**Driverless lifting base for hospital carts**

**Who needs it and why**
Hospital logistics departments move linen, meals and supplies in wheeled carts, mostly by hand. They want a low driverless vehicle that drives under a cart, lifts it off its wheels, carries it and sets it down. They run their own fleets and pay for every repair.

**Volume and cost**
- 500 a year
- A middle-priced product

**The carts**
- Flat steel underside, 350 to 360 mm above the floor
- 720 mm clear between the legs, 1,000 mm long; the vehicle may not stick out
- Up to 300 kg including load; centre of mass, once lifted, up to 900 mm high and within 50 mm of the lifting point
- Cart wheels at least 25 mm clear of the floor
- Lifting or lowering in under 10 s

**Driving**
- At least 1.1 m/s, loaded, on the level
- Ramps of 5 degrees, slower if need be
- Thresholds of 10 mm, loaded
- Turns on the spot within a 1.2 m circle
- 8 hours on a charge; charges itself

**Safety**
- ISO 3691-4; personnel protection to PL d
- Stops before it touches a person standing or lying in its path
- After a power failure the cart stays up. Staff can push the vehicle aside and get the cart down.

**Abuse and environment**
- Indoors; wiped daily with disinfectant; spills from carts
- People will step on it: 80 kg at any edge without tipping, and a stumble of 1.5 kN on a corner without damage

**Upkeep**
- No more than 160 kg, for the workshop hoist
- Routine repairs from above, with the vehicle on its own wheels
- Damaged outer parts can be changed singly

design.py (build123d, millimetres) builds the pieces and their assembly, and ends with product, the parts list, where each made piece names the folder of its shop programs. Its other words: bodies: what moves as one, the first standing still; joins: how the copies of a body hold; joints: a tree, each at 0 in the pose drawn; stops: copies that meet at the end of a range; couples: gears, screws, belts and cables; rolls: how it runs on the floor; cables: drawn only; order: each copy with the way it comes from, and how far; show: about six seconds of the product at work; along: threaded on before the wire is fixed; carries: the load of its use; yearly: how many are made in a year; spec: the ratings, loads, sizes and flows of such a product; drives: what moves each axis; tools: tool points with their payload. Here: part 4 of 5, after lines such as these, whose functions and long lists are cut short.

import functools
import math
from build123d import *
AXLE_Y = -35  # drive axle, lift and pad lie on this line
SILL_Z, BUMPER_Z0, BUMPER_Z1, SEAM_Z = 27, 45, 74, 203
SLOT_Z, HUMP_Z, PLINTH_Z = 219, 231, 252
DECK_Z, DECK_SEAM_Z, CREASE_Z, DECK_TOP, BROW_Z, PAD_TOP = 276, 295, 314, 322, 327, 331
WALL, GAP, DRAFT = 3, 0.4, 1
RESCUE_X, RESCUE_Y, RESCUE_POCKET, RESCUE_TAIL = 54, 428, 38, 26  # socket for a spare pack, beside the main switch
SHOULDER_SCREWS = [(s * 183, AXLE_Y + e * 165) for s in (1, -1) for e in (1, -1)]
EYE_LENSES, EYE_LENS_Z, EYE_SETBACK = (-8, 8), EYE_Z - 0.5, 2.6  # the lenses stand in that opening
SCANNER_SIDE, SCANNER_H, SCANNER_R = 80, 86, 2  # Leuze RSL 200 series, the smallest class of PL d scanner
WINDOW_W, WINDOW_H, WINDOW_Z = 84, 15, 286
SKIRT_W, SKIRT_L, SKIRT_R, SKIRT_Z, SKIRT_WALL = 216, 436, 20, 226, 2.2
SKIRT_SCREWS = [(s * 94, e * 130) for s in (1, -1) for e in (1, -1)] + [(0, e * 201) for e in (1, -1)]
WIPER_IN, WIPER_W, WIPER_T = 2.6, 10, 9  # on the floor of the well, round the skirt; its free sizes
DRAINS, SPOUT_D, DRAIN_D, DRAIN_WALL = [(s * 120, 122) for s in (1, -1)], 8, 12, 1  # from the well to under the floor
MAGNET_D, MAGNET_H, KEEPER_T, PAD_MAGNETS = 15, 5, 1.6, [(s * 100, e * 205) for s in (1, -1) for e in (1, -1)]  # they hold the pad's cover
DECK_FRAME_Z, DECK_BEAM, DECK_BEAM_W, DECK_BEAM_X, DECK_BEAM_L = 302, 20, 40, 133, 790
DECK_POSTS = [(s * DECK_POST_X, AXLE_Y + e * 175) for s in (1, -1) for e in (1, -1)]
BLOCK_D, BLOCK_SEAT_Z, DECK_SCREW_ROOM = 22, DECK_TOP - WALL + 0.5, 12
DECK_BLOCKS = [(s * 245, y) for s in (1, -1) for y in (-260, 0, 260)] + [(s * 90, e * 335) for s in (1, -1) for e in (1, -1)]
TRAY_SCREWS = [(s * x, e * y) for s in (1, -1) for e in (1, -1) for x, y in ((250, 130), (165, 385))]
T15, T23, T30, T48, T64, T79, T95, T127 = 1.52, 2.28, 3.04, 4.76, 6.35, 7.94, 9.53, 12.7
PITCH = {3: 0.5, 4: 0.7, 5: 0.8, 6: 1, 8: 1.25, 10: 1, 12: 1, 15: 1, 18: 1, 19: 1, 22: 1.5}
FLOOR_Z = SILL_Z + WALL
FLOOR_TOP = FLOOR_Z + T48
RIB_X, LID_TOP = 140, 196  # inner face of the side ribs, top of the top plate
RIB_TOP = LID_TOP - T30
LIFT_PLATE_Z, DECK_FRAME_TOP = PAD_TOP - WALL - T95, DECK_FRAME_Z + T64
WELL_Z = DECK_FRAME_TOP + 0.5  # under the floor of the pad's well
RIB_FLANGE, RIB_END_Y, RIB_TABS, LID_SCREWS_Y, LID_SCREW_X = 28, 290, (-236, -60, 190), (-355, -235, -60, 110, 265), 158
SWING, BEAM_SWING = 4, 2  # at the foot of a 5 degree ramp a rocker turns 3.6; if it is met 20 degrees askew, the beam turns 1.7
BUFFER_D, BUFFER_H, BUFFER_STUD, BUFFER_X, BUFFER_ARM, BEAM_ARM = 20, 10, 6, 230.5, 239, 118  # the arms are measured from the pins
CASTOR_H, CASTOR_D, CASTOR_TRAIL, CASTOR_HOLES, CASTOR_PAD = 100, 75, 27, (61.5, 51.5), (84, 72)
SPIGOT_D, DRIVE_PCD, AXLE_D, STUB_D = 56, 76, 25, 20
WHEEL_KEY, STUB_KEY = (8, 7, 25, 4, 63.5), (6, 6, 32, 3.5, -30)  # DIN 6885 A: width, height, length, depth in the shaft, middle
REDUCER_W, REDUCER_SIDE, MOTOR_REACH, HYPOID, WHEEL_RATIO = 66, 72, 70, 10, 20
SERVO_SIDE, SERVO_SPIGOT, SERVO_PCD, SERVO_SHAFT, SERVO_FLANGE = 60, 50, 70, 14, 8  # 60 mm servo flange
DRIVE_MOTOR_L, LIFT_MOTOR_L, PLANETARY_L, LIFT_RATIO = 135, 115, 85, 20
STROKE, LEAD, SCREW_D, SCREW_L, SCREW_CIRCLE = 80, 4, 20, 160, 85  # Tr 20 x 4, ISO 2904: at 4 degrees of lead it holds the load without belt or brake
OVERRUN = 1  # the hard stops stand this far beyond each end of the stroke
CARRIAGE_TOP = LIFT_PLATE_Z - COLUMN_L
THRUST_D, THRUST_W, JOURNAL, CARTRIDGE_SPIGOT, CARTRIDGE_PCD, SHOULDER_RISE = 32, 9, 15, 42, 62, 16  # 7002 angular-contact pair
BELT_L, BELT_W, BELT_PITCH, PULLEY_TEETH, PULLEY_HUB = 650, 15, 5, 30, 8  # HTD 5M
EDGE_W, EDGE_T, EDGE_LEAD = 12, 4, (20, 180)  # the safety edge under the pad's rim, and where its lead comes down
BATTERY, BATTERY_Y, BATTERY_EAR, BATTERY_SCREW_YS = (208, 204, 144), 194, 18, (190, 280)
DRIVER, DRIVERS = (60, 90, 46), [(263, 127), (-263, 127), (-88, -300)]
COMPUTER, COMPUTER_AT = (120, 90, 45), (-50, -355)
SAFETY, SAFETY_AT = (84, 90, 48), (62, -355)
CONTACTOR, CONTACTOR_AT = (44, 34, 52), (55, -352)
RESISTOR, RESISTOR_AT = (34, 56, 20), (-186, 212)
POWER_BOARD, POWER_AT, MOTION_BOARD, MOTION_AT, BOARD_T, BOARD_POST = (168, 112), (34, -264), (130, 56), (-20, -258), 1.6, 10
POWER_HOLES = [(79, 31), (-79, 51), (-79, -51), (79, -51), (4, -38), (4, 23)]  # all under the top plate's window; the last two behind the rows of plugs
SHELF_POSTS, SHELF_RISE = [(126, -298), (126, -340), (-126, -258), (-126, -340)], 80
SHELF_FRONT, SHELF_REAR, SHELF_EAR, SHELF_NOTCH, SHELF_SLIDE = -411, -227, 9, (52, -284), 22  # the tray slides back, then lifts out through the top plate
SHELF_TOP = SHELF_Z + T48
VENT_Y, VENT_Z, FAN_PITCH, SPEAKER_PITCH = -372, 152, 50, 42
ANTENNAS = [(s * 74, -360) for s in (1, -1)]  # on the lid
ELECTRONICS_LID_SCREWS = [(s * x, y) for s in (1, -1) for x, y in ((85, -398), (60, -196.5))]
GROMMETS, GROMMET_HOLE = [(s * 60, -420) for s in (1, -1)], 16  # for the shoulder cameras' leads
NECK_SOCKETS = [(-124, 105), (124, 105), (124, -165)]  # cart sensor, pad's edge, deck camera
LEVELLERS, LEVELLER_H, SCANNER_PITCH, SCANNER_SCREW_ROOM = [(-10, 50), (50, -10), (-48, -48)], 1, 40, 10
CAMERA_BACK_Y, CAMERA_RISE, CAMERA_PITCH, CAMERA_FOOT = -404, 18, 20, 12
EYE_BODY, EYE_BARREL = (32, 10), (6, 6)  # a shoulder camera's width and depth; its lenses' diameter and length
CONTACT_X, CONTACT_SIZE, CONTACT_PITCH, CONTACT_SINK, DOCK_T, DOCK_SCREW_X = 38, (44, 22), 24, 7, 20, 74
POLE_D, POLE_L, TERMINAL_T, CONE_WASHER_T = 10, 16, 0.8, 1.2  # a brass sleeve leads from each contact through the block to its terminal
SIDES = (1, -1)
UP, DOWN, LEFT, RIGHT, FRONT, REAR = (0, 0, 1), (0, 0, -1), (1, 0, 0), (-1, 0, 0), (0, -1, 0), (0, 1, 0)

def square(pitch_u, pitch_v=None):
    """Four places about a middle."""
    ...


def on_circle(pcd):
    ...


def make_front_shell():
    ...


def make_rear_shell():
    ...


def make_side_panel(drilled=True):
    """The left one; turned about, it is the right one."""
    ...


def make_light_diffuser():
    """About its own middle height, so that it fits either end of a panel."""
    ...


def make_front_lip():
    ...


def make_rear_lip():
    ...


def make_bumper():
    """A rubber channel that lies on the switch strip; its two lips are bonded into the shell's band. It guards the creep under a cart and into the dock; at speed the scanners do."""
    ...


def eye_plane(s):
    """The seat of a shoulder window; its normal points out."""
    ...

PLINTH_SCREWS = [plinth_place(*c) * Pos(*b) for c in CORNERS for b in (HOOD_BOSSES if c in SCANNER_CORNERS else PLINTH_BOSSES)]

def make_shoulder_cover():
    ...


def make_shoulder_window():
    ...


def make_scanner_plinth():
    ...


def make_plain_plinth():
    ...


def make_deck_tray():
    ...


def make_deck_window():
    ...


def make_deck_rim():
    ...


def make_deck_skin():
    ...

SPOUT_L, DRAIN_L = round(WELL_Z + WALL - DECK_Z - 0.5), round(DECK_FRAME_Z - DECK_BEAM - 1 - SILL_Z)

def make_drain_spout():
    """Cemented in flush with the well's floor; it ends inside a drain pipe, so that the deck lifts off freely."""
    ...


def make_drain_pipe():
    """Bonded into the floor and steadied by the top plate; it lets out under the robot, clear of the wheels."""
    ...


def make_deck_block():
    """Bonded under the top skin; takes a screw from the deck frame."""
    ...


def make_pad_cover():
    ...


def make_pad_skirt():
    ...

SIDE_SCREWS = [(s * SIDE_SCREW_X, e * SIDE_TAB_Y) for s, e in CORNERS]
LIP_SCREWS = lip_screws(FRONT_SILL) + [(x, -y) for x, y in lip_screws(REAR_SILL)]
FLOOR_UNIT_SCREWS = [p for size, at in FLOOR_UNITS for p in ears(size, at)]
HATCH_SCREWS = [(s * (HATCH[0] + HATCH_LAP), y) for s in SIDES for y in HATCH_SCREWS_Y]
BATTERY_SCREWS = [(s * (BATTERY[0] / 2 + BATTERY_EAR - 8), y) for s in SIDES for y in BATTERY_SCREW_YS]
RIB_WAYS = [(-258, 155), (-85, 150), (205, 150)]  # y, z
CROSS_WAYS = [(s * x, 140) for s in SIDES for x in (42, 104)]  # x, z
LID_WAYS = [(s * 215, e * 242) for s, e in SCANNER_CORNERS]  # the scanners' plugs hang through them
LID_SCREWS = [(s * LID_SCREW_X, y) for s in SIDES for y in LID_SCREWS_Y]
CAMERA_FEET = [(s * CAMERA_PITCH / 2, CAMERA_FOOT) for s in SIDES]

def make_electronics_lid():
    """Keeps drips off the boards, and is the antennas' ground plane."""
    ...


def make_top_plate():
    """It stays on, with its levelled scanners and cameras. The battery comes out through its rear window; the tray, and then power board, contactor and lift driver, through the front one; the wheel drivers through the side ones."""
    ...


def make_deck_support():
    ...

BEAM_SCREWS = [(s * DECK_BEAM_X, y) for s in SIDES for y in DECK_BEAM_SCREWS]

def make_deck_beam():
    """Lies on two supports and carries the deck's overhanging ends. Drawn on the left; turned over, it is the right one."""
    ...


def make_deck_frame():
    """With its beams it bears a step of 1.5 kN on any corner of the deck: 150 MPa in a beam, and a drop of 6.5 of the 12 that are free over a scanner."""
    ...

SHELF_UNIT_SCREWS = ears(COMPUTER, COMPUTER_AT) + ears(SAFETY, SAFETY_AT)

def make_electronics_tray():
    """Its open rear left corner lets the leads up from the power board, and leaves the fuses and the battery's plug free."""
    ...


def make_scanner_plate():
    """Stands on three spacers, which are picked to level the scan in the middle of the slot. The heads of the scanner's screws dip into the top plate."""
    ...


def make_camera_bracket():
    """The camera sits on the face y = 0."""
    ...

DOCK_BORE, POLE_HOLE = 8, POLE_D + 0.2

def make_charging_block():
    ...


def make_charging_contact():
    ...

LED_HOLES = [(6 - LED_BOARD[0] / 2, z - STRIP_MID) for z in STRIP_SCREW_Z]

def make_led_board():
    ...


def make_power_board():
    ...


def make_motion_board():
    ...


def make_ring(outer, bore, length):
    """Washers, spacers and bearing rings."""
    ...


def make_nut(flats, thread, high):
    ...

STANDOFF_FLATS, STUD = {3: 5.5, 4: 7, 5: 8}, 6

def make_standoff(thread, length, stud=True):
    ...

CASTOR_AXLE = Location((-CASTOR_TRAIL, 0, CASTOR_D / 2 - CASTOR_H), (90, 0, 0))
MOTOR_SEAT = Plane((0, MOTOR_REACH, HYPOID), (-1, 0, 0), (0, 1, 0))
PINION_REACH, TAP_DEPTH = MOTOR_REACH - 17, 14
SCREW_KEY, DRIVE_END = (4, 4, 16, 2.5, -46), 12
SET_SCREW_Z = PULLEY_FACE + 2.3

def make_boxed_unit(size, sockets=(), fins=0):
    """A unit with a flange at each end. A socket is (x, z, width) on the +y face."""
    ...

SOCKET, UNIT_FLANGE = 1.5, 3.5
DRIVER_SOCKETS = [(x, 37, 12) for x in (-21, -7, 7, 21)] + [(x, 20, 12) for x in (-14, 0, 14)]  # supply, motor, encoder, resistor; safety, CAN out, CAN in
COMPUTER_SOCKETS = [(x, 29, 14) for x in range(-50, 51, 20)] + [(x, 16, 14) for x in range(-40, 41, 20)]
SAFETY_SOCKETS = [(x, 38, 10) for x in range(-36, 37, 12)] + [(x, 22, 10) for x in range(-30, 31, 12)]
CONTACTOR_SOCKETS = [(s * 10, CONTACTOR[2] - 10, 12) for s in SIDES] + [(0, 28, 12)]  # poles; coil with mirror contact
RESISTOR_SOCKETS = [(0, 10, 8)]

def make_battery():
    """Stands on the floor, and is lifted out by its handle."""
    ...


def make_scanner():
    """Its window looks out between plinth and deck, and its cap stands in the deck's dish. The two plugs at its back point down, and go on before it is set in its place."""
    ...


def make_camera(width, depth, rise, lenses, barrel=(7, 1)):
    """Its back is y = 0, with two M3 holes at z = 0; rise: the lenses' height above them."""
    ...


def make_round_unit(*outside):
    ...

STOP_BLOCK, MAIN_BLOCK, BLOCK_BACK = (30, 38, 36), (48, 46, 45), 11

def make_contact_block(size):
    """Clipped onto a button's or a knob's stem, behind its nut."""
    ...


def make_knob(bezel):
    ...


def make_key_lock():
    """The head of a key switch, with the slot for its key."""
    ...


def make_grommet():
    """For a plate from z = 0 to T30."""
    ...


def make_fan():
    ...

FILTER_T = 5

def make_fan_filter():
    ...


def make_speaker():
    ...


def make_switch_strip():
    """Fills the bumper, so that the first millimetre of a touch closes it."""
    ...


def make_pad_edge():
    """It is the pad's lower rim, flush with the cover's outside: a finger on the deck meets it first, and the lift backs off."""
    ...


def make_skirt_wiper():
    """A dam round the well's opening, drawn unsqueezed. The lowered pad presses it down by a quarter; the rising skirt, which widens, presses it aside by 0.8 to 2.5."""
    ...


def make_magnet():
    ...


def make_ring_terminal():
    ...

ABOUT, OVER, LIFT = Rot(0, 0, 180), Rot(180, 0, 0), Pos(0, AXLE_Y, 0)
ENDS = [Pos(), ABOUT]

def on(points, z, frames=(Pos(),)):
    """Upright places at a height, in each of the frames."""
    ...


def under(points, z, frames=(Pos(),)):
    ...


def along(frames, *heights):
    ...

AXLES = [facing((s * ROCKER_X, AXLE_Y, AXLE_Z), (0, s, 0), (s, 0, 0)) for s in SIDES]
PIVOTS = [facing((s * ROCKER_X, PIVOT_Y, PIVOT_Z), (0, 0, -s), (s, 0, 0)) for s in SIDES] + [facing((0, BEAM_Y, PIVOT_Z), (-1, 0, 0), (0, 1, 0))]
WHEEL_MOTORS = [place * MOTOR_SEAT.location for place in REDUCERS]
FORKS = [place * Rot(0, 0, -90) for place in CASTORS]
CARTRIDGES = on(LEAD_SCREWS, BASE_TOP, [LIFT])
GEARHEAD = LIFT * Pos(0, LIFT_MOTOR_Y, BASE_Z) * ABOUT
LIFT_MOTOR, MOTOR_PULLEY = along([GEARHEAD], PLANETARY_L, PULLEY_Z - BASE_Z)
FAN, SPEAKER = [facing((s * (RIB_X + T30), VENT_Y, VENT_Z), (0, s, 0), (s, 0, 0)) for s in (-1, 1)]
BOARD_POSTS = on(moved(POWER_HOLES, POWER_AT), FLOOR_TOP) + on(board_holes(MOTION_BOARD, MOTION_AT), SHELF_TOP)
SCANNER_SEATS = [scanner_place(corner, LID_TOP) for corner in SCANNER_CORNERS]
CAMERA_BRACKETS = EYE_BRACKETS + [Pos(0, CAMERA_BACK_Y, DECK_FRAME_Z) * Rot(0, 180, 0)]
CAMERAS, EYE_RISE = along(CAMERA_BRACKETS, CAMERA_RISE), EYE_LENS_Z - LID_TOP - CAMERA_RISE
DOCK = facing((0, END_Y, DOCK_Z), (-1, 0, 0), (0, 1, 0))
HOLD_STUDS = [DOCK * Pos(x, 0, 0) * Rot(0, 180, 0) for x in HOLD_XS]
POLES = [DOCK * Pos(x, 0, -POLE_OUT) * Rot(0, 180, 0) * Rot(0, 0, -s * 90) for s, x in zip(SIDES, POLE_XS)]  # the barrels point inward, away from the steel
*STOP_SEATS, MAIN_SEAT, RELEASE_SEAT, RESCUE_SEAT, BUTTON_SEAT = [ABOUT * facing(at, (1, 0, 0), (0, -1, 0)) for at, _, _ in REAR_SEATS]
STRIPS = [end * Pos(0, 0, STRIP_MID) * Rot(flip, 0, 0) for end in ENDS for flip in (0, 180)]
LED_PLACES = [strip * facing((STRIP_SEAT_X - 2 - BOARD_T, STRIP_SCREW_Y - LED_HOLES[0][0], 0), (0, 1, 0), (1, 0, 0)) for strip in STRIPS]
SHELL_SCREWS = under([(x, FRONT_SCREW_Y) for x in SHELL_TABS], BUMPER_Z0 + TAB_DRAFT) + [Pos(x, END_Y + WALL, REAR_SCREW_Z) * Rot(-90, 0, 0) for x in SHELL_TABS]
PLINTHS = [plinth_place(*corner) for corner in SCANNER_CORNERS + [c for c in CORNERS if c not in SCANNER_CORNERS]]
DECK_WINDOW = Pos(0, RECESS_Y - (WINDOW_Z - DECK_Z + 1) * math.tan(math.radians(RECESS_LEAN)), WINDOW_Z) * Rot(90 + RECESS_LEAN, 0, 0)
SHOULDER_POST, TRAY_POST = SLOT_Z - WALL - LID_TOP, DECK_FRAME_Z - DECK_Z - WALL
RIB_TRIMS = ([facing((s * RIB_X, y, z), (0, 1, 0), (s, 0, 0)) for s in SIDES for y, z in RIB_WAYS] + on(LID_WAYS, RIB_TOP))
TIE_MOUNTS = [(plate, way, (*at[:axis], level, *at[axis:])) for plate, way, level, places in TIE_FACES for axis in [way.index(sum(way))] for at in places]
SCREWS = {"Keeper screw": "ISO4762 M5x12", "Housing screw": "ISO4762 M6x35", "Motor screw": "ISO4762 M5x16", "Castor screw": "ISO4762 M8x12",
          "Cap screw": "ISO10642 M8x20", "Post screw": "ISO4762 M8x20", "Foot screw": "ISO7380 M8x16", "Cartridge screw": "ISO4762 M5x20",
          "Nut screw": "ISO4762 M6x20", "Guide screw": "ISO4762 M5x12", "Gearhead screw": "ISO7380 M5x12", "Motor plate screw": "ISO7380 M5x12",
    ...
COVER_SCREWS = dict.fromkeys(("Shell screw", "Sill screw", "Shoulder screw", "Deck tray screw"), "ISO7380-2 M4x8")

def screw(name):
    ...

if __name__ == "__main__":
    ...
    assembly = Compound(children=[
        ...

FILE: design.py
        LIFT * make_pad_skirt(),  # Pad skirt-1
        *[p * screw("Skirt screw") for p in under(SKIRT_SCREWS, LIFT_PLATE_Z - SKIRT_WALL, [LIFT])],  # Skirt screw
        LIFT * Pos(0, 0, LIFT_PLATE_Z - EDGE_T) * make_pad_edge(),  # Pad safety edge-1
        *[p * make_magnet() for p in on(PAD_MAGNETS, PAD_TOP - WALL - KEEPER_T - MAGNET_H, [LIFT])],  # Pad magnet
        *[p * make_ring(12, 6.4, KEEPER_T) for p in on(PAD_MAGNETS, PAD_TOP - WALL - KEEPER_T, [LIFT])],  # Magnet keeper
        LIFT * make_pad_cover(),  # Pad cover-1

        Pos(0, BATTERY_Y, FLOOR_TOP) * make_battery(),  # Battery-1
        *[p * screw("Battery screw") for p in on(BATTERY_SCREWS, FLOOR_TOP + 4)],  # Battery screw
        *[p * make_boxed_unit(DRIVER, DRIVER_SOCKETS) for p in on(DRIVERS, FLOOR_TOP)],  # Servo driver
        Pos(*CONTACTOR_AT, FLOOR_TOP) * make_boxed_unit(CONTACTOR, CONTACTOR_SOCKETS),  # Contactor-1
        Pos(*RESISTOR_AT, FLOOR_TOP) * make_boxed_unit(RESISTOR, RESISTOR_SOCKETS, 4),  # Braking resistor-1
        *[p * screw("Floor unit screw") for p in on(FLOOR_UNIT_SCREWS, FLOOR_TOP + UNIT_FLANGE)],  # Floor unit screw
        *[p * make_standoff(3, BOARD_POST) for p in BOARD_POSTS],  # Board standoff
        Pos(*POWER_AT, FLOOR_TOP + BOARD_POST) * make_power_board(),  # Power board-1
        Pos(*MOTION_AT, SHELF_TOP + BOARD_POST) * make_motion_board(),  # Motion board-1
        *[p * screw("Board screw") for p in along(BOARD_POSTS, BOARD_POST + BOARD_T)],  # Board screw
        *[p * make_standoff(5, SHELF_RISE, False) for p in on(SHELF_POSTS, FLOOR_TOP)],  # Tray standoff
        make_electronics_tray(),  # Electronics tray-1
        *[p * screw("Tray screw") for p in on(SHELF_POSTS, SHELF_TOP) + under(SHELF_POSTS, FLOOR_Z)],  # Tray screw
        Pos(*COMPUTER_AT, SHELF_TOP) * make_boxed_unit(COMPUTER, COMPUTER_SOCKETS, 14),  # Computer-1
        Pos(*SAFETY_AT, SHELF_TOP) * make_boxed_unit(SAFETY, SAFETY_SOCKETS),  # Safety controller-1
        *[p * screw("Tray unit screw") for p in on(SHELF_UNIT_SCREWS, SHELF_TOP + UNIT_FLANGE)],  # Tray unit screw
        FAN * make_fan(),  # Fan-1
        FAN * Pos(0, 0, 25) * make_fan_filter(),  # Fan guard-1
        *[p * screw("Fan screw") for p in on(square(FAN_PITCH), 25 + FILTER_T, [FAN])],  # Fan screw
        SPEAKER * make_speaker(),  # Speaker-1
        *[p * screw("Speaker screw") for p in on(square(SPEAKER_PITCH), 2, [SPEAKER])],  # Speaker screw
        DOCK * make_charging_block(),  # Charging block-1
        *[p * screw("Block screw") for p in on([(s * DOCK_SCREW_X, 0) for s in SIDES], DOCK_T - DOCK_BORE, [DOCK])],  # Block screw
        *[p * make_charging_contact() for p in on([(s * CONTACT_X, 0) for s in SIDES], DOCK_T - CONTACT_SINK, [DOCK])],  # Charging contact
        *[p * make_ring(POLE_D, 5.3, POLE_L) for p in along(POLES, -POLE_L)],  # Pole sleeve
        *[p * make_ring_terminal() for p in POLES],  # Ring terminal
        *[p * make_ring(11, 5.3, CONE_WASHER_T) for p in along(POLES, TERMINAL_T)],  # Pole washer
        *[p * screw("Pole screw") for p in along(POLES, TERMINAL_T + CONE_WASHER_T)],  # Pole screw
        *[p * screw("Contact screw") for p in HOLD_STUDS],  # Contact screw

        make_top_plate(),  # Top plate-1
        *[p * screw("Top plate screw") for p in on(LID_SCREWS, LID_TOP)],  # Top plate screw
        *[p * make_grommet() for p in on(GROMMETS, RIB_TOP)],  # Grommet
        *[p * make_drain_pipe() for p in on(DRAINS, SILL_Z)],  # Drain pipe
        make_electronics_lid(),  # Electronics lid-1
        *[p * screw("Lid screw") for p in on(ELECTRONICS_LID_SCREWS, LID_TOP + T15)],  # Lid screw
        *[p * make_round_unit((12, -16), (12, 0), (17, 0), (17, 4), (14.5, 4), (14.5, 28)) for p in on(NECK_SOCKETS, LID_TOP)],  # Neck socket
        *[p * make_nut(15, 12, 3) for p in under(NECK_SOCKETS, RIB_TOP)],  # Neck socket nut
        *[p * make_deck_support() for p in on(DECK_POSTS, LID_TOP)],  # Deck support
        *[p * screw("Support screw") for p in under(DECK_POSTS, RIB_TOP)],  # Support screw
        *[p * make_round_unit((10, -12), (10, 0), (46, 0), (44, 12), (36, 16)) for p in on(ANTENNAS, LID_TOP + T15)],  # Antenna
        *[p * make_nut(14, 10, 4) for p in under(ANTENNAS, LID_TOP)],  # Antenna nut
        *[p * make_ring(6, 3.1, LEVELLER_H) for p in on(LEVELLERS, 0, SCANNER_SEATS)],  # Leveller spacer
        *[p * make_scanner_plate() for p in along(SCANNER_SEATS, LEVELLER_H)],  # Scanner plate
        *[p * screw("Leveller screw") for p in on(LEVELLERS, LEVELLER_H + T30, SCANNER_SEATS)],  # Leveller screw
        *[p * make_scanner() for p in along(SCANNER_SEATS, LEVELLER_H + T30)],  # Laser scanner
        *[p * screw("Scanner screw") for p in under(square(SCANNER_PITCH), LEVELLER_H, SCANNER_SEATS)],  # Scanner screw
        *[p * make_camera_bracket() for p in CAMERA_BRACKETS],  # Camera bracket
        *[p * screw("Camera bracket screw") for p in on(CAMERA_FEET, T23, CAMERA_BRACKETS)],  # Camera bracket screw
        *[p * make_camera(*EYE_BODY, EYE_RISE, EYE_LENSES, EYE_BARREL) for p in CAMERAS[:2]],  # Shoulder camera
        CAMERAS[2] * make_camera(60, 18, DECK_FRAME_Z - CAMERA_RISE - WINDOW_Z, (-22, 0, 22)),  # Deck camera-1
        *[p * Pos(s * CAMERA_PITCH / 2, T23, 0) * Rot(-90, 0, 0) * screw("Camera screw") for p in CAMERAS for s in SIDES],  # Camera screw

        make_front_lip(),  # Front lip-1
        ABOUT * make_rear_lip(),  # Rear lip-1
        make_front_shell(),  # Front shell-1
        ABOUT * make_rear_shell(),  # Rear shell-1
        *[p * screw("Shell screw") for p in SHELL_SCREWS],  # Shell screw
        *[p * make_round_unit((22, -19), (22, 0), (29.5, 0), (29.5, 8), (20, 8), (20, 14), (40, 18), (40, 27), (30, 32)) for p in STOP_SEATS],  # Stop button
        *[p * OVER * make_ring(29, 22, 6) for p in along(STOP_SEATS, -WALL)],  # Stop button nut
        *[p * make_contact_block(STOP_BLOCK) for p in STOP_SEATS],  # Stop button contacts
        MAIN_SEAT * make_knob(42),  # Main switch knob-1
        MAIN_SEAT * Pos(0, 0, -WALL) * OVER * make_ring(29, 22, 6),  # Main switch nut-1
        MAIN_SEAT * make_contact_block(MAIN_BLOCK),  # Main switch-1
        RELEASE_SEAT * make_key_lock(),  # Brake release knob-1
        RELEASE_SEAT * Pos(0, 0, -WALL) * OVER * make_ring(29, 22, 6),  # Brake release nut-1
        RELEASE_SEAT * make_contact_block(STOP_BLOCK),  # Brake release switch-1
        RESCUE_SEAT * make_round_unit((18, -RESCUE_TAIL), (18, -14), (22, -14), (22, 0), (28, 0), (28, 3), (25, 3), (25, 12), (23, 13)),  # Rescue socket-1
        RESCUE_SEAT * Pos(0, 0, -WALL) * OVER * make_ring(29, 22, 6),  # Rescue socket nut-1
        BUTTON_SEAT * make_round_unit((14, -30), (14, -20), (19, -20), (19, 0), (22, 0), (22, 1), (19, 2)),  # Power button-1
        BUTTON_SEAT * Pos(0, 0, -WALL) * OVER * make_nut(22, 19, 3),  # Power button nut-1
        *[end * make_side_panel() for end in ENDS],  # Side panel
        *[p * screw("Sill screw") for p in under(LIP_SCREWS + SIDE_SCREWS, SILL_Z)],  # Sill screw
        *[p * make_light_diffuser() for p in STRIPS],  # Light diffuser
        *[p * make_led_board() for p in LED_PLACES],  # LED board
        *[p * screw("Strip screw") for p in under(LED_HOLES, 0, LED_PLACES)],  # Strip screw
        *[end * make_switch_strip() for end in ENDS],  # Switch strip
        *[end * make_bumper() for end in ENDS],  # Bumper
        *[p * make_standoff(4, SHOULDER_POST, False) for p in on(SHOULDER_SCREWS, LID_TOP)],  # Shoulder standoff
        make_shoulder_cover(),  # Shoulder cover-1
        *[p * screw("Shoulder screw") for p in on(SHOULDER_SCREWS, SLOT_Z) + under(SHOULDER_SCREWS, RIB_TOP)],  # Shoulder screw

        *[eye_plane(s).location * make_shoulder_window() for s in SIDES],  # Shoulder window
        *[p * make_scanner_plinth() for p in PLINTHS[:2]],  # Scanner plinth
        *[p * make_plain_plinth() for p in PLINTHS[2:]],  # Plain plinth
        *[p * screw("Plinth screw") for p in under([(0, 0)], -WALL, PLINTH_SCREWS)],  # Plinth screw

        make_deck_skin(),  # Deck skin-1
        make_deck_rim(),  # Deck rim-1
        LIFT * Pos(0, 0, WELL_Z + WALL) * make_skirt_wiper(),  # Skirt wiper-1
        *[p * make_drain_spout() for p in on(DRAINS, WELL_Z + WALL)],  # Drain spout
        *[p * make_deck_block() for p in on(DECK_BLOCKS, DECK_FRAME_TOP)],  # Deck block
        make_deck_frame(),  # Deck frame-1
        *[Pos(s * DECK_BEAM_X, 0, DECK_FRAME_Z - DECK_BEAM / 2) * Rot(0, 180 * (s < 0), 0) * make_deck_beam() for s in SIDES],  # Deck beam
        *[p * screw("Deck beam screw") for p in under(BEAM_SCREWS, DECK_FRAME_Z - DECK_BEAM)],  # Deck beam screw
        *[p * screw("Deck block screw") for p in under(DECK_BLOCKS, DECK_FRAME_Z)],  # Deck block screw
        *[p * make_standoff(4, TRAY_POST) for p in under(TRAY_SCREWS, DECK_FRAME_Z)],  # Deck standoff
        make_deck_tray(),  # Deck tray-1
        *[p * screw("Deck tray screw") for p in under(TRAY_SCREWS, DECK_Z)],  # Deck tray screw
        DECK_WINDOW * make_deck_window(),  # Deck window-1
        *[p * screw("Deck screw") for p in on(DECK_POSTS, DECK_FRAME_Z)],  # Deck screw
        *[p * make_round_unit((DECK_SCREW_ROOM - 1, -5), (DECK_SCREW_ROOM + 0.5, -3.5), (DECK_SCREW_ROOM + 0.5, 0), (15, 0), (14, 1)) for p in on(DECK_POSTS, WELL_Z + WALL)],  # Well plug
    ])


# ======== The product

WHITE, PALE, FRAME_PAINT, ZINC = "#f4f4f4 plastic", "#dedede plastic", "dark grey paint", "zinc steel"
MADE = [("PC-ABS", WHITE, "Front shell, Rear shell, Side panel, Front lip, Rear lip, Shoulder cover, Scanner plinth, Plain plinth, Deck tray, Deck rim, Deck block"),
        ("PC-ABS", PALE, "Deck skin, Pad cover, Pad skirt"),
        ("rubber EPDM", "#808080 rubber", "Bumper"),
        ("TPU", "#5a5a5a rubber", "Wheel tread"),
        ("PC", "#8ff0e4 plastic", "Light diffuser"),
        ("acrylic", "black plastic", "Shoulder window, Deck window"),
        ("acetal (POM)", "black plastic", "Charging block"),
        ("copper", "nickel", "Charging contact"),
        ("FR4", "green plastic", "LED board, Power board, Motion board"),
        ("mild steel S235", FRAME_PAINT, "Floor plate, Cross rib, Left rib, Right rib, Lug tie, Pivot lug, Beam wall, Front wall, Rear wall, Rail post, Corner rail, Deck prop, "
                                         "Ballast plate, Belt cover, Rocker, Castor beam, Castor pad, Pivot hub, Top plate, Electronics lid"),
        ("mild steel S235", ZINC, "Keeper plate, Stop bracket, Lift base, Lift carriage, Motor plate, Switch bracket, Camera bracket, Scanner plate"),
        ("structural steel S355", ZINC, "Deck beam"),
        ("stainless steel 304", "stainless steel", "Drain pipe"),
        ("free-cutting steel 11SMnPb30", "blackened steel", "Axle housing, Bearing spacer, End cap, Lift foot, Lift column, Stop sleeve, Screw housing, Deck support"),
        ("steel C45", "bright steel", "Pivot pin, Drive axle"),
        ("steel C45", FRAME_PAINT, "Wheel hub"),
        ("hardened shaft steel", "bright steel", "Guide rod"),
        ("aluminium 6061-T6", "aluminium", "Lift plate, Deck frame"),
        ("aluminium 5052-H32", "aluminium", "Electronics tray")]


def threads(d, places, z0, z1, male=False, plane=Plane.XY):
    return [{"male": male, "d": d, "pitch": PITCH[d], "from": list(plane.from_local_coords((u, v, z0))), "to": list(plane.from_local_coords((u, v, z1)))} for u, v in places]


def bought(name, material, finish, grams, tapped=(), **more):
    return {"bought": name, "material": material, "finish": finish, "grams": grams, "threads": list(tapped), **more}


def standoff(thread, length, grams, stud=True):
    deep = 2 * thread + 1
    return bought(f"{'male' if stud else 'female'}-female hexagon standoff M{thread} x {length:g}, {STANDOFF_FLATS[thread]:g} across flats", "steel", ZINC, grams,
                  threads(thread, MIDDLE, 0, -STUD if stud else deep, stud) + threads(thread, MIDDLE, length, length - deep))


MIDDLE, STEEL, BLACK = [(0, 0)], "bright steel", "black plastic"
CASTOR = "twin-wheel swivel castor, top plate 77 x 67, two 75 x 25 polyurethane wheels, 120 kg"
HYPOID_UNIT = f"right-angle hypoid reducer {WHEEL_RATIO}:1, hollow keyed output 20, sealed, 60 N m"
PLANETARY_UNIT = f"two-stage planetary reducer 60 mm, {LIFT_RATIO}:1, 30 N m"
WHEEL_SERVO = "brushless servo motor 48 V 400 W, 1.27 N m, 3000 rpm, with 24 V spring brake and sin-cos safety encoder"
LIFT_SERVO = "brushless servo motor 48 V 200 W, 0.64 N m, 3000 rpm, with spring brake and absolute safety encoder"
LEAD_SCREW_UNIT = f"self-locking lead screw Tr {SCREW_D} x {LEAD} with a flanged bronze nut, thread {SCREW_L} long, greased, 5 kN"
THRUST_BEARING = "angular contact ball bearing 7002 B, 15 x 32 x 9, sealed, for mounting in pairs"
STOP_UNIT = "mushroom emergency stop switch for a 22.3 hole, head 40, 24 V 2 A, 3 NC"
MAIN_UNIT = "two-pole rotary DC changeover switch for a 22.3 hole, 1-0-2, 60 V 63 A, lockable at 0"
RELEASE_UNIT = "key switch for a 22.3 hole, hold-to-run with spring return, key drawn at rest only, 60 V 2 A DC, 1 NO"
RESCUE_UNIT = "two-pole DC panel socket for a 22.3 hole, 60 V 30 A, keyed, with its screw cap"
CAMERA_THREADS = threads(3, [(s * CAMERA_PITCH / 2, 0) for s in SIDES], 0, 7, plane=Plane.XZ)
BOUGHT = {
    **{name: {"bought": size} for name, size in SCREWS.items()},
    **{name: bought("flanged button head screw ISO 7380-2 M4 x 8, with a nylon patch", "steel", ZINC, 1.3, threads(4, MIDDLE, 0, -8, True)) for name in COVER_SCREWS},
    "Pad magnet": {"bought": f"MAGNET {MAGNET_D}x{MAGNET_H}"},
    "Magnet keeper": {"bought": "ISO7089 M6"},
    "Set screw": {"bought": "ISO4026 M4x8"},
    "Axle bearing inner ring": {"bought": "BEARING 6005"},
    "Axle bearing outer ring": {"bought": "BEARING 6005"},
    "Screw bearing inner ring": bought(THRUST_BEARING, "bearing steel", STEEL, 16),
    "Screw bearing outer ring": bought(THRUST_BEARING, "bearing steel", STEEL, 14),
    "Axle circlip": bought("shaft circlip DIN 471 25 x 1.2, groove 23.9 x 1.3", "spring steel", "blackened steel", 1.8, flexible=True),
    "Housing circlip": bought("bore circlip DIN 472 47 x 1.75, groove 49.5 x 1.85", "spring steel", "blackened steel", 6.5, flexible=True),
    "Screw circlip": bought("bore circlip DIN 472 32 x 1.2, groove 33.7 x 1.3", "spring steel", "blackened steel", 2.2, flexible=True),
    **{name: bought("round-ended parallel key DIN 6885 A, {} x {} x {}".format(*key), "steel C45", STEEL, grams)
       for name, key, grams in (("Wheel key", WHEEL_KEY, 10), ("Reducer key", STUB_KEY, 8.7), ("Pulley key", SCREW_KEY, 1.9))},
    "Post washer": bought("heavy washer DIN 7349 M8, 8.4 x 21 x 4", "steel", ZINC, 9.1),
    "Pivot bush": bought("flanged composite bush 20 x 23 x 16.5, flange 30", "steel, PTFE lined", "grey steel", 15.8),
    "Bump stop": bought(f"polyurethane stop buffer {BUFFER_D} x {BUFFER_H}, 90 Shore A, on a steel plate with stud M5 x {BUFFER_STUD}, 2.5 kN", "polyurethane", "black rubber", 8,
                        threads(5, MIDDLE, 0, -BUFFER_STUD, True)),
    "Weld nut": bought("hexagon weld nut DIN 929 M5", "steel", FRAME_PAINT, 2.2, threads(5, MIDDLE, -0.8, 4)),
    "Rib trim": bought("rubber edge trim for 3 mm plate, cut to length", "rubber", "black rubber", 4, flexible=True),
    "Wall trim": bought("rubber edge trim for 5 mm plate, cut to length", "rubber", "black rubber", 3, flexible=True),
    "Tie mount": bought("self-adhesive tie mount 19 x 19 with its tie", "PA6", "white plastic", 1),
    "Castor plate": bought(CASTOR, ZINC, ZINC, 153),
    "Castor fork": bought(CASTOR, ZINC, ZINC, 230),
    "Castor wheel": bought(CASTOR, "polyurethane", "#5a5a5a rubber", 190),
    "Wheel reducer case": bought(HYPOID_UNIT, "aluminium", "aluminium", 1500, threads(5, on_circle(SERVO_PCD), 0, -12, plane=MOTOR_SEAT)
                                 + [t for s in SIDES for t in threads(6, on_circle(DRIVE_PCD), s * REDUCER_W / 2, s * (REDUCER_W / 2 - TAP_DEPTH), plane=Plane.YZ)]),
    "Wheel reducer output": bought(HYPOID_UNIT, "steel", STEEL, 380),
    "Wheel reducer pinion": bought(HYPOID_UNIT, "steel", STEEL, 130),
    "Wheel motor stator": bought(WHEEL_SERVO, "aluminium", "black paint", 1350),
    "Wheel motor rotor": bought(WHEEL_SERVO, "steel", STEEL, 450),
    "Lift reducer case": bought(PLANETARY_UNIT, "steel", "grey steel", 850, threads(5, on_circle(SERVO_PCD), 0, 12) + threads(5, on_circle(SERVO_PCD), PLANETARY_L, PLANETARY_L - 12)),
    "Lift reducer output": bought(PLANETARY_UNIT, "steel", STEEL, 240),
    "Lift reducer sun": bought(PLANETARY_UNIT, "steel", STEEL, 120),
    "Lift motor stator": bought(LIFT_SERVO, "aluminium", "black paint", 1050),
    "Lift motor rotor": bought(LIFT_SERVO, "steel", STEEL, 350),
    "Lead screw": bought(LEAD_SCREW_UNIT, "steel C45", STEEL, 400, threads(JOURNAL, MIDDLE, -30, -2 * THRUST_W + 1, True)),
    "Lead nut": bought(LEAD_SCREW_UNIT, "bronze", "bronze", 370),
    "Lock nut": bought("bearing lock nut M15 x 1 with locking insert", "steel", "blackened steel", 17, threads(JOURNAL, MIDDLE, 0, -8)),
    "Guide bush": bought("flanged linear plain bush 20 x 32 x 42, round flange 54, oil-free", "aluminium, PTFE lined", "aluminium", 90),
    **{name: bought(f"timing pulley HTD 5M, {PULLEY_TEETH} teeth, {BELT_W} mm belt, keyed bore {bore}", "aluminium 6061", "aluminium", 95,
                    threads(4, [(0, SET_SCREW_Z)], bore / 2, 16, plane=Plane.YZ)) for name, bore in (("Screw pulley", DRIVE_END), ("Motor pulley", SERVO_SHAFT))},
    "Timing belt": bought(f"timing belt round-tooth 5 mm, {BELT_W} wide, endless, {BELT_L} long, {BELT_L // BELT_PITCH} teeth", "rubber", "black rubber", 34, flexible=True),
    "Limit switch": bought("inductive proximity switch 24 V, flat case, 4 mm range", "PBT", "orange plastic", 15, threads(3, [(s * 9, 0) for s in SIDES], 0, -7, plane=Plane.XZ)),
    "Cart sensor": bought("inductive proximity sensor M18 x 1, flush type, 24 V, 8 mm range", "brass", "nickel", 55, threads(18, MIDDLE, -36, T95 - 0.5, True)),
    "Cart sensor nut": bought("sensor lock nut M18 x 1", "brass", "nickel", 8, threads(18, MIDDLE, 0, 4)),
    "Battery": bought("lithium-ion battery pack 48 V 40 Ah with protection, 40 A fuse, thermistors and CAN", "steel", "blue paint", 12000),
    "Servo driver": bought("servo driver 48 V 15 A, 35 A peak, with two-channel STO and SS1, 24 V logic supply, encoder repeat, CAN, brake output and braking chopper",
                           "aluminium", "black paint", 380),
    "Contactor": bought("DC contactor 48 V 50 A, 24 V coil, with mirror contact", "PA6", BLACK, 190),
    "Main switch": bought(MAIN_UNIT, "PA6", BLACK, 130),
    "Main switch knob": bought(MAIN_UNIT, "PA6", BLACK, 25, threads(22, MIDDLE, -0.5, -BLOCK_BACK, True)),
    "Main switch nut": bought(MAIN_UNIT, "PA6", "grey plastic", 4, threads(22, MIDDLE, 0, 6)),
    "Brake release switch": bought(RELEASE_UNIT, "PA6", "grey plastic", 28),
    "Brake release knob": bought(RELEASE_UNIT, "zinc", "chrome", 45, threads(22, MIDDLE, -0.5, -BLOCK_BACK, True)),
    "Brake release nut": bought(RELEASE_UNIT, "PA6", "grey plastic", 4, threads(22, MIDDLE, 0, 6)),
    "Rescue socket": bought(RESCUE_UNIT, "PA6", BLACK, 25, threads(22, MIDDLE, -0.5, -14, True)),
    "Rescue socket nut": bought(RESCUE_UNIT, "PA6", "grey plastic", 4, threads(22, MIDDLE, 0, 6)),
    "Braking resistor": bought("braking resistor 10 ohm 50 W in an aluminium case, with thermal cut-out", "aluminium", "aluminium", 70),
    "Computer": bought("navigation computer 12 V 25 W in a finned case, with Wi-Fi, three Ethernet ports, RS-232, USB and audio amplifier", "aluminium", "dark grey paint", 650),
    "Safety controller": bought("safety controller 24 V 4 W, PL d, 24 inputs, 20 outputs, speed and position monitor for three encoders, Ethernet", "PC", "yellow plastic", 360),
    "Fan": bought("fan 60 x 25, 24 V 2 W", "PBT", BLACK, 60),
    "Fan guard": bought("finger guard with foam filter mat, 60 mm", "PA6", BLACK, 10),
    "Speaker": bought("loudspeaker 50 mm, 8 ohm 3 W", "steel", "black paint", 70),
    "Ring terminal": bought("bare ring terminal M5, 4 mm2", "copper", "tin", 2),
    "Pole sleeve": bought(f"spacer sleeve 5.3 x {POLE_D} x {POLE_L}, tinned brass", "brass", "tin", 7.7),
    "Pole washer": bought("conical spring washer DIN 6796 M5, 5.3 x 11 x 1.2, pressed flat", "spring steel", ZINC, 0.7),
    "Neck socket": bought("panel feed-through connector M12 x 1, 8 poles, keyed, with its angled plug", "brass", "nickel", 28, threads(12, MIDDLE, 0, -16, True)),
    "Neck socket nut": bought("panel nut M12 x 1", "brass", "nickel", 2, threads(12, MIDDLE, 0, 3)),
    "Antenna": bought("puck antenna 2.4 and 5 GHz, M10 stud", "ABS", BLACK, 35, threads(10, MIDDLE, 0, -12, True)),
    "Antenna nut": bought("panel nut M10 x 1", "brass", "nickel", 3, threads(10, MIDDLE, 0, 4)),
    "Laser scanner": bought(f"2D safety laser scanner Leuze RSL 235, {SCANNER_SIDE} x {SCANNER_SIDE} x {SCANNER_H}, type 3, PL d, 275 degrees, 3 m field, 24 V 6 W, two safety outputs, "
                            "field sets chosen by safe inputs, Ethernet, with two angled M12 plugs", "aluminium", "#2a2a2e plastic", 700, threads(4, square(SCANNER_PITCH), 0, 8)),
    "Leveller spacer": bought(f"shim ring 3 x 6 x {LEVELLER_H}, steel, DIN 988", "steel", STEEL, 0.16),
    "Shoulder camera": bought("depth camera module, 87 x 58 degrees, USB, 5 V 1.5 W", "aluminium", BLACK, 18, CAMERA_THREADS),
    "Deck camera": bought("stereo depth camera, USB, 5 V 2.5 W", "aluminium", BLACK, 35, CAMERA_THREADS),
    "Stop button": bought(STOP_UNIT, "PA6", "red plastic", 28, threads(22, MIDDLE, -0.5, -11, True)),
    "Stop button nut": bought(STOP_UNIT, "PA6", "grey plastic", 4, threads(22, MIDDLE, 0, 6)),
    "Stop button contacts": bought(STOP_UNIT, "PA6", "grey plastic", 28),
    "Power button": bought("panel push button 19 mm, momentary, 60 V", "stainless steel", STEEL, 20, threads(19, MIDDLE, -0.5, -20, True)),
    "Power button nut": bought("panel nut M19 x 1", "brass", "nickel", 3, threads(19, MIDDLE, 0, 3)),
    "Switch strip": bought("safety edge switch strip 16 x 8, cut to length, 24 V", "rubber", "black rubber", 110),
    "Pad safety edge": bought("safety edge 12 x 4, made up as a closed frame, 24 V", "rubber", "black rubber", 80),
    "Skirt wiper": bought(f"slip-coated closed-cell foam strip {WIPER_W} x {WIPER_T}, made up as a closed frame", "EPDM foam", "black rubber", 20),
    "Well plug": bought(f"rubber blanking plug for a {DECK_SCREW_ROOM} hole, head 15", "rubber EPDM", "black rubber", 1),
    "Drain spout": bought(f"rigid ABS tube {SPOUT_D} x {DRAIN_WALL}, cut to {SPOUT_L}", "ABS", "white plastic", 1),
    "Grommet": bought(f"rubber grommet for a {GROMMET_HOLE} hole in 3 mm plate", "rubber", "black rubber", 1.5, flexible=True),
    "Board standoff": standoff(3, BOARD_POST, 2),
    "Tray standoff": standoff(5, SHELF_RISE, 31, False),
    "Shoulder standoff": standoff(4, SHOULDER_POST, 5, False),
    "Deck standoff": standoff(4, TRAY_POST, 8),
}


def copies(names, count=1, batch=0):
    """Of each of the names, one batch of count copies."""
    return [f"{name}-{batch * count + k + 1}" for name in names.split(", ") for k in range(count)]


def joined(how, these, those):
    return [[a, b, how] for a, b in zip(these * len(those) if len(these) == 1 else these, those)]


HANDS = ("left", "right")
ARMS = ("left rocker", "right rocker", "beam", "beam")
BODIES = {"frame": ["Floor plate-1"]}
for k, hand in enumerate(HANDS):
    BODIES[f"{hand} rocker"] = (copies("Rocker, Castor pad, Pivot hub, Castor plate, Axle housing, Housing circlip, Wheel reducer case, Wheel motor stator", 1, k)
                                + copies("Pivot bush, Axle bearing outer ring", 2, k) + copies("Castor screw, Housing screw, Motor screw", 4, k))
    BODIES[f"{hand} wheel"] = (copies("Drive axle, Bearing spacer, Axle circlip, Wheel key, Reducer key, Wheel hub, Wheel tread, End cap, Cap screw, Wheel reducer output", 1, k)
                               + copies("Axle bearing inner ring", 2, k))
    BODIES[f"{hand} rotor"] = copies("Wheel motor rotor, Wheel reducer pinion", 1, k)
BODIES["beam"] = ["Castor beam-1", "Pivot hub-3"] + copies("Castor pad, Castor plate", 2, 1) + copies("Pivot bush", 2, 2) + copies("Castor screw", 8, 1)
for k in range(4):
    BODIES[f"fork {k + 1}"], BODIES[f"castor {k + 1}"] = copies("Castor fork", 1, k), copies("Castor wheel", 1, k)
COLUMN_WASHERS, COLUMN_SCREWS = (copies(name, 10)[6:] for name in ("Post washer", "Post screw"))
BODIES["carriage"] = (copies("Lift carriage, Lift plate, Cart sensor, Cart sensor nut, Pad skirt, Pad safety edge, Pad cover") + copies("Lead nut", 3) + copies("Nut screw", 12) + copies("Guide bush", 2)
                      + copies("Guide screw", 8) + copies("Lift column, Lift plate screw, Pad magnet, Magnet keeper", 4) + copies("Skirt screw", 6) + COLUMN_WASHERS + COLUMN_SCREWS)
for k in range(3):
    BODIES[f"screw {k + 1}"] = copies("Lead screw, Lock nut, Pulley key, Screw pulley, Set screw", 1, k) + copies("Screw bearing inner ring", 2, k)
BODIES["lift pulley"] = ["Motor pulley-1", "Lift reducer output-1", "Set screw-4"]
BODIES["lift rotor"] = ["Lift motor rotor-1", "Lift reducer sun-1"]

JOINS = (joined("weld", ["Floor plate-1"], copies("Cross rib, Left rib, Right rib, Rear wall") + copies("Pivot lug, Rail post", 4) + copies("Beam wall, Lug tie, Deck prop", 2))
         + joined("weld", copies("Left rib, Right rib"), copies("Deck prop", 2))
         + [[f"Lug tie-{k + 1}", other, "weld"] for k, hand in enumerate(HANDS) for other in [f"{hand.title()} rib-1", *copies("Pivot lug", 2, k)]]
         + joined("weld", ["Floor plate-1", "Ballast plate-1"], ["Ballast plate-2"] * 2) + joined("weld", copies("Rail post", 4), copies("Corner rail", 4)) + joined("weld", sorted(copies("Left rib, Right rib") * 2), copies("Corner rail", 4))
         + joined("weld", sorted(copies("Left rib, Right rib") * len(LID_SCREWS_Y)), copies("Weld nut", len(LID_SCREWS)))
         + joined("glue", [f"{plate}-1" for plate, _, _ in TIE_MOUNTS], copies("Tie mount", len(TIE_MOUNTS)))
         + joined("weld", ["Cross rib-1"], copies("Pivot lug", 4) + copies("Left rib, Right rib"))
         + [[rib, wall, "weld"] for rib in copies("Left rib, Right rib") for wall in copies("Front wall, Rear wall") + copies("Beam wall", 2)]
         + joined("weld", copies("Rocker", 2) + ["Castor beam-1"] * 2, copies("Castor pad", 4))
         + joined("weld", copies("Rocker", 2) + ["Castor beam-1"], copies("Pivot hub", 3))
         + joined("press", sorted(copies("Pivot hub", 3) * 2), copies("Pivot bush", 6))
         + joined("press", sorted(copies("Drive axle", 2) * 2), copies("Axle bearing inner ring", 4))
         + joined("overmould", copies("Wheel tread", 2), copies("Wheel hub", 2))
         + joined("glue", copies("Front shell, Rear shell") * 2, copies("Switch strip, Bumper", 2))
         + joined("glue", ["Shoulder cover-1"], copies("Shoulder window", 2))
         + joined("glue", ["Deck skin-1"], ["Deck rim-1", "Skirt wiper-1"] + copies("Deck block", len(DECK_BLOCKS)) + copies("Drain spout", 2))
         + joined("glue", ["Floor plate-1"], copies("Drain pipe", 2)) + joined("press", ["Deck skin-1"], copies("Well plug", 4))
         + joined("glue", ["Lift plate-1"], ["Pad safety edge-1"] + copies("Pad magnet", 4)) + joined("glue", ["Pad cover-1"], copies("Magnet keeper", 4))
         + joined("magnet", copies("Pad magnet", 4), copies("Magnet keeper", 4)) + [["Pad cover-1", "Lift plate-1", "rests"]]
         + [["Deck tray-1", "Deck window-1", "glue"]])


def hinge(body, on_body, place, axis, **more):
    return {"name": body, "type": "hinge", "on": on_body, "moves": body, "at": list(place.position), "axis": list(axis), **more}


SWINGS = (SWING, SWING, BEAM_SWING)
JOINTS = ([hinge(arm, "frame", place, axis, range=[-swing, swing], holds_by="load") for arm, place, axis, swing in zip(ARMS, PIVOTS, (LEFT, LEFT, REAR), SWINGS)]
          + [hinge(f"{hand} wheel", f"{hand} rocker", place, LEFT) for hand, place in zip(HANDS, AXLES)]
          + [hinge(f"{hand} rotor", f"{hand} rocker", place, REAR) for hand, place in zip(HANDS, WHEEL_MOTORS)]
          + [hinge(f"fork {k + 1}", ARMS[k], FORKS[k], UP) for k in range(4)]
          + [hinge(f"castor {k + 1}", f"fork {k + 1}", FORKS[k] * CASTOR_AXLE, LEFT) for k in range(4)]
          + [{"name": "lift", "type": "slide", "on": "frame", "moves": "carriage", "at": [0, AXLE_Y, CARRIAGE_TOP], "axis": list(UP), "range": [-OVERRUN, STROKE + OVERRUN]}]
          + [hinge(f"screw {k + 1}", "frame", CARTRIDGES[k], DOWN) for k in range(3)]
          + [hinge("lift pulley", "frame", GEARHEAD, DOWN), hinge("lift rotor", "frame", LIFT_MOTOR, DOWN)])
STOPS = ([{"joint": ARMS[k], "at": -e * SWINGS[k] * (-1 if k == 2 else 1), "between": [arm, f"Bump stop-{2 * k + 1 + (e < 0)}"]}
          for k, arm in enumerate(copies("Rocker", 2) + ["Castor beam-1"]) for e in SIDES]
         + [{"joint": "lift", "at": -OVERRUN, "between": ["Guide bush-1", "Stop sleeve-1"]}, {"joint": "lift", "at": STROKE + OVERRUN, "between": ["Guide bush-1", "End cap-3"]}])
COUPLES = ([{"follows": f"{hand} rotor", "drive": f"{hand} wheel", "ratio": WHEEL_RATIO, "between": copies("Wheel reducer pinion, Wheel reducer output", 1, k), "unit": True} for k, hand in enumerate(HANDS)]
           + [{"follows": f"screw {k + 1}", "drive": "lift", "ratio": 360 / LEAD, "between": copies("Lead screw, Lead nut", 1, k), "unit": True} for k in range(3)]
           + [{"follows": "lift pulley", "drive": "screw 2", "between": ["Motor pulley-1", "Screw pulley-2"], "belt": "Timing belt-1"},
              {"follows": "lift rotor", "drive": "lift pulley", "ratio": LIFT_RATIO, "between": ["Lift reducer sun-1", "Lift reducer output-1"], "unit": True}])
# The lift's figures are 8 and 13 N m at its pulley, with screws of 40%; the driver's current limit spares the belt
DRIVES = ([{"joint": f"{hand} wheel", "by": copies("Wheel motor stator, Wheel motor rotor", 1, k), "rated": 23, "peak": 60, "speed": 900, "brake": True} for k, hand in enumerate(HANDS)]
          + [{"joint": "lift", "by": ["Lift motor stator-1", "Lift motor rotor-1"], "rated": 5000, "peak": 8000, "speed": 10, "brake": True}])


def put(names, way=None, travel=400):
    names = copies(names) if isinstance(names, str) else names
    return {"put": names, "from": list(way), "travel": travel} if way else {"put": names}


def fit(group, way, travel=400):
    return put([f"@{group}"], way, travel)


def group(name, *steps):
    return {"group": name, "steps": list(steps)}


def trim(names):
    """An edge trim is pushed onto the edge all round its window; "wound" stands for that"""
    return {"put": names, "in_place": "wound"}


def stick(*plates):
    """The tie mounts of these plates, by the way they face; those of upright faces come down beside them."""
    mounts = [(name, way) for name, (plate, way, _) in zip(copies("Tie mount", len(TIE_MOUNTS)), TIE_MOUNTS) if plate in plates]
    return [{"put": [name for name, faces in mounts if faces == way], "path": [[400 * v for v in way]] if way[2] else [[40 * v for v in way], [0, 0, 400]]}
            for way in sorted({way for _, way in mounts})]


def drive_steps(k):
    """A rocker is built on the bench, threaded through the cross rib and pinned; its wheel and its stops follow."""
    s, hand = SIDES[k], HANDS[k]
    out, back = (s, 0, 0), (-s, 0, 0)
    one, two, four = (functools.partial(copies, count=n, batch=k) for n in (1, 2, 4))
    rings = lambda n: copies("Axle bearing inner ring, Axle bearing outer ring", 1, 2 * k + n)
    return [group(f"{hand} axle", put(one("Drive axle")), put(rings(1), back), put(one("Bearing spacer"), back), put(rings(0), back), put(one("Axle circlip"), back),
                  put(one("Wheel key, Reducer key"), UP)),
            group(f"{hand} hub unit", put(one("Axle housing")), fit(f"{hand} axle", out), put(one("Housing circlip"), out)),
            group(f"{hand} gearmotor", put(one("Wheel reducer case, Wheel reducer output, Wheel reducer pinion")), put(one("Wheel motor stator, Wheel motor rotor"), REAR),
                  put(four("Motor screw"), REAR)),
            group(f"{hand} rocker", put(one("Rocker")), put(one("Pivot hub"), out), put(one("Castor pad"), DOWN), put(two("Pivot bush")[:1], out), put(two("Pivot bush")[1:], back),
                  fit(f"{hand} hub unit", out), fit(f"{hand} gearmotor", back), put(four("Housing screw"), out)),
            {"put": [f"@{hand} rocker"], "path": [[0, 0, 12], [0, 185, 0], [s * 20, 0, 0], [0, 0, 300]]},
            put(one("Pivot pin"), out), {"put": one("Keeper plate"), "path": [[0, 8, 0], [s * 400, 0, 0]]}, put(two("Keeper screw"), out),
            group(f"{hand} wheel", put(one("Wheel hub")), {"put": one("Wheel tread"), "in_place": "poured"}),
            fit(f"{hand} wheel", out), put(one("End cap"), out), put(one("Cap screw"), out),
            group(f"{hand} stops", put(one("Stop bracket")), *[{"put": [name], "path": [[0, 0, e * 15], [0, 100, 0]]} for name, e in zip(two("Bump stop"), SIDES)]),
            fit(f"{hand} stops", out), put(four("Stop bracket screw")[:2], DOWN), put(four("Stop bracket screw")[2:], back, 100)]


def cartridge_steps(k):
    one = functools.partial(copies, batch=k)
    rings = lambda n: copies("Screw bearing inner ring, Screw bearing outer ring", 1, 2 * k + n)
    return group(f"cartridge {k + 1}", put(one("Screw housing")), put(rings(0), UP), put(rings(1), UP), put(one("Screw circlip"), UP))


def camera_steps(k, name):
    back = Plane(CAMERAS[k]).y_dir
    return group(f"camera {k + 1}", put(copies("Camera bracket", 1, k)), put([name], -back), put(copies("Camera screw", 2, k), back))


def panel_steps(k):
    inward = (-SIDES[k], 0, 0)
    return [group(f"{HANDS[k]} panel", put(copies("Side panel", 1, k)), put(copies("Light diffuser", 2, k), inward), put(copies("LED board", 2, k), inward), put(copies("Strip screw", 4, k), inward)),
            fit(f"{HANDS[k]} panel", (SIDES[k], 0, 0))]


ORDER = [
    *[group(f"{hand} rib", put(f"{hand.title()} rib"), put(copies("Weld nut", len(LID_SCREWS_Y), k), DOWN)) for k, hand in enumerate(HANDS)],
    put("Floor plate"), put(copies("Pivot lug", 4), UP), put("Cross rib", UP), *[fit(f"{hand} rib", UP) for hand in HANDS], *[put(copies("Lug tie", 1, k), (s, 0, 0)) for k, s in enumerate(SIDES)],
    put(copies("Beam wall, Deck prop", 2), UP), *[put([name], UP) for name in copies("Ballast plate", 2)],
    put(copies("Rail post", 4), UP), put(copies("Corner rail", 4)[::2], REAR), put(copies("Corner rail", 4)[1::2], FRONT),
    put("Front wall", FRONT), put("Rear wall", UP), put(copies("Bump stop", 2, 2), UP),
    trim(copies("Rib trim", 2 * len(RIB_WAYS)) + copies("Wall trim", len(CROSS_WAYS))), *stick("Cross rib", "Left rib", "Right rib"),
    put("Fan", RIGHT), put("Fan guard", RIGHT), put(copies("Fan screw", 4), RIGHT), put("Speaker", LEFT), put(copies("Speaker screw", 4), LEFT),
    *drive_steps(0), *drive_steps(1),
    group("beam", put("Castor beam"), put(["Pivot hub-3"], REAR), put(copies("Castor pad", 2, 1), DOWN), put(["Pivot bush-5"], REAR), put(["Pivot bush-6"], FRONT)),
    fit("beam", UP), put(["Pivot pin-3"], REAR), put(["Keeper plate-3"], UP), put(copies("Keeper screw", 2, 2), REAR),
    *[put(copies("Castor plate, Castor fork, Castor wheel", 1, k), DOWN) for k in range(4)], put([name for k, name in enumerate(copies("Castor screw", 16)) if k % 4 > 1], DOWN),
    {**put([name for k, name in enumerate(copies("Castor screw", 16)) if k % 4 < 2], DOWN),  # each fork is swung round for its other two screws
     "aside": {name: [0, -2 * CASTOR_TRAIL, 0] for name in copies("Castor wheel", 4)}},

    *[cartridge_steps(k) for k in range(3)],
    group("carriage", put("Lift carriage"), put(copies("Guide bush", 2), UP), put(copies("Guide screw", 8), UP),
          put(copies("Lift column", 4), UP), put(COLUMN_WASHERS, DOWN), put(COLUMN_SCREWS, DOWN)),
    group("lift drive", put("Lift reducer case, Lift reducer output, Lift reducer sun"), put("Motor plate", DOWN), put(copies("Gearhead screw", 4), DOWN), put("Motor pulley", DOWN),
          put(["Set screw-4"], RIGHT), put("Lift motor stator, Lift motor rotor", UP), put(copies("Motor screw", 4, 2), UP)),
    group("limit switches", put("Switch bracket"), put(copies("Limit switch", 2), REAR), put(copies("Limit switch screw", 4), FRONT)),
    group("lift base", put("Lift base"), put(copies("Lift foot", 4), DOWN), put(copies("Guide rod", 2), UP), put(copies("Post washer", 4), UP), put(copies("Post screw", 4), UP),
          put(copies("Post washer", 2, 2), DOWN), put(copies("Post screw", 2, 2), DOWN), put(copies("Stop sleeve", 2), UP)),
    group("lift", fit("carriage", None), *[put(copies("Lead screw, Lead nut", 1, k), DOWN) for k in range(3)], put(copies("Nut screw", 12), DOWN),
          *[fit(f"cartridge {k + 1}", DOWN) for k in range(3)], put(copies("Lock nut", 3), DOWN), put(copies("Pulley key", 3), REAR), fit("lift base", DOWN),
          put(copies("Cartridge screw", 12), DOWN), put(copies("End cap", 2, 1), UP), put(copies("Cap screw", 2, 1), UP),
          put(copies("Screw pulley", 3), DOWN), put(["Set screw-1", "Set screw-3"], LEFT), put(["Set screw-2"], LEFT, 20),
          fit("lift drive", DOWN), put(copies("Motor plate screw", 4), DOWN),
          {"put": ["Timing belt-1"], "in_place": "wound"},  # it is endless, and is slipped over the flanges while the motor is slack
          fit("limit switches", UP), put(copies("Switch bracket screw", 2), UP)),
    fit("lift", UP), put(copies("Foot screw", 4), DOWN), put("Belt cover", DOWN), put(copies("Hatch screw", len(HATCH_SCREWS)), DOWN),

    put(copies("Servo driver", 3) + copies("Contactor, Braking resistor") + copies("Board standoff", len(POWER_HOLES)) + copies("Tray standoff", 4), UP),
    put(copies("Floor unit screw", len(FLOOR_UNIT_SCREWS)), UP), put(copies("Tray screw", 4, 1), DOWN), put("Power board", UP), put(copies("Board screw", len(POWER_HOLES)), UP),
    group("electronics", put("Electronics tray"), put(copies("Computer, Safety controller") + copies("Board standoff", len(BOARD_POSTS))[-4:], UP),
          put(copies("Tray unit screw", 8), UP), put("Motion board", UP), put(copies("Board screw", len(BOARD_POSTS))[-4:], UP)),
    group("charging block", put("Charging block"), put(copies("Charging contact", 2), REAR), put(copies("Contact screw", 2), FRONT),
          *[put(copies(name, 2), FRONT) for name in ("Pole sleeve", "Ring terminal", "Pole washer", "Pole screw")]),
    fit("charging block", REAR), put(copies("Block screw", 2), REAR),

    *[group(f"scanner {k + 1}", put(copies("Laser scanner", 1, k)), put(copies("Scanner plate", 1, k), DOWN), put(copies("Scanner screw", 4, k), DOWN)) for k in range(2)],
    camera_steps(0, "Shoulder camera-1"), camera_steps(1, "Shoulder camera-2"), camera_steps(2, "Deck camera-1"),
    group("top plate", put("Top plate"), trim(copies("Rib trim", len(RIB_TRIMS))[-len(LID_WAYS):]), put(copies("Grommet", 2), UP), *stick("Top plate"),
          put(copies("Deck support, Shoulder standoff", 4) + copies("Neck socket", 3) + copies("Leveller spacer", 6), UP),
          put(copies("Support screw", 4) + copies("Shoulder screw", 4, 1) + copies("Neck socket nut", 3), DOWN),
          *[step for name, screws, count in (("scanner", "Leveller screw", 3), ("camera", "Camera bracket screw", 2)) for k in range(2)
            for step in (fit(f"{name} {k + 1}", UP), put(copies(screws, count, k), UP))]),
    fit("top plate", UP), put(copies("Top plate screw", len(LID_SCREWS)), UP), put(copies("Drain pipe", 2), UP),

    {"put": ["@electronics"], "path": [[0, 0, 1], [0, SHELF_SLIDE, 0], [0, 0, 400]]}, put(copies("Tray screw", 4), UP),
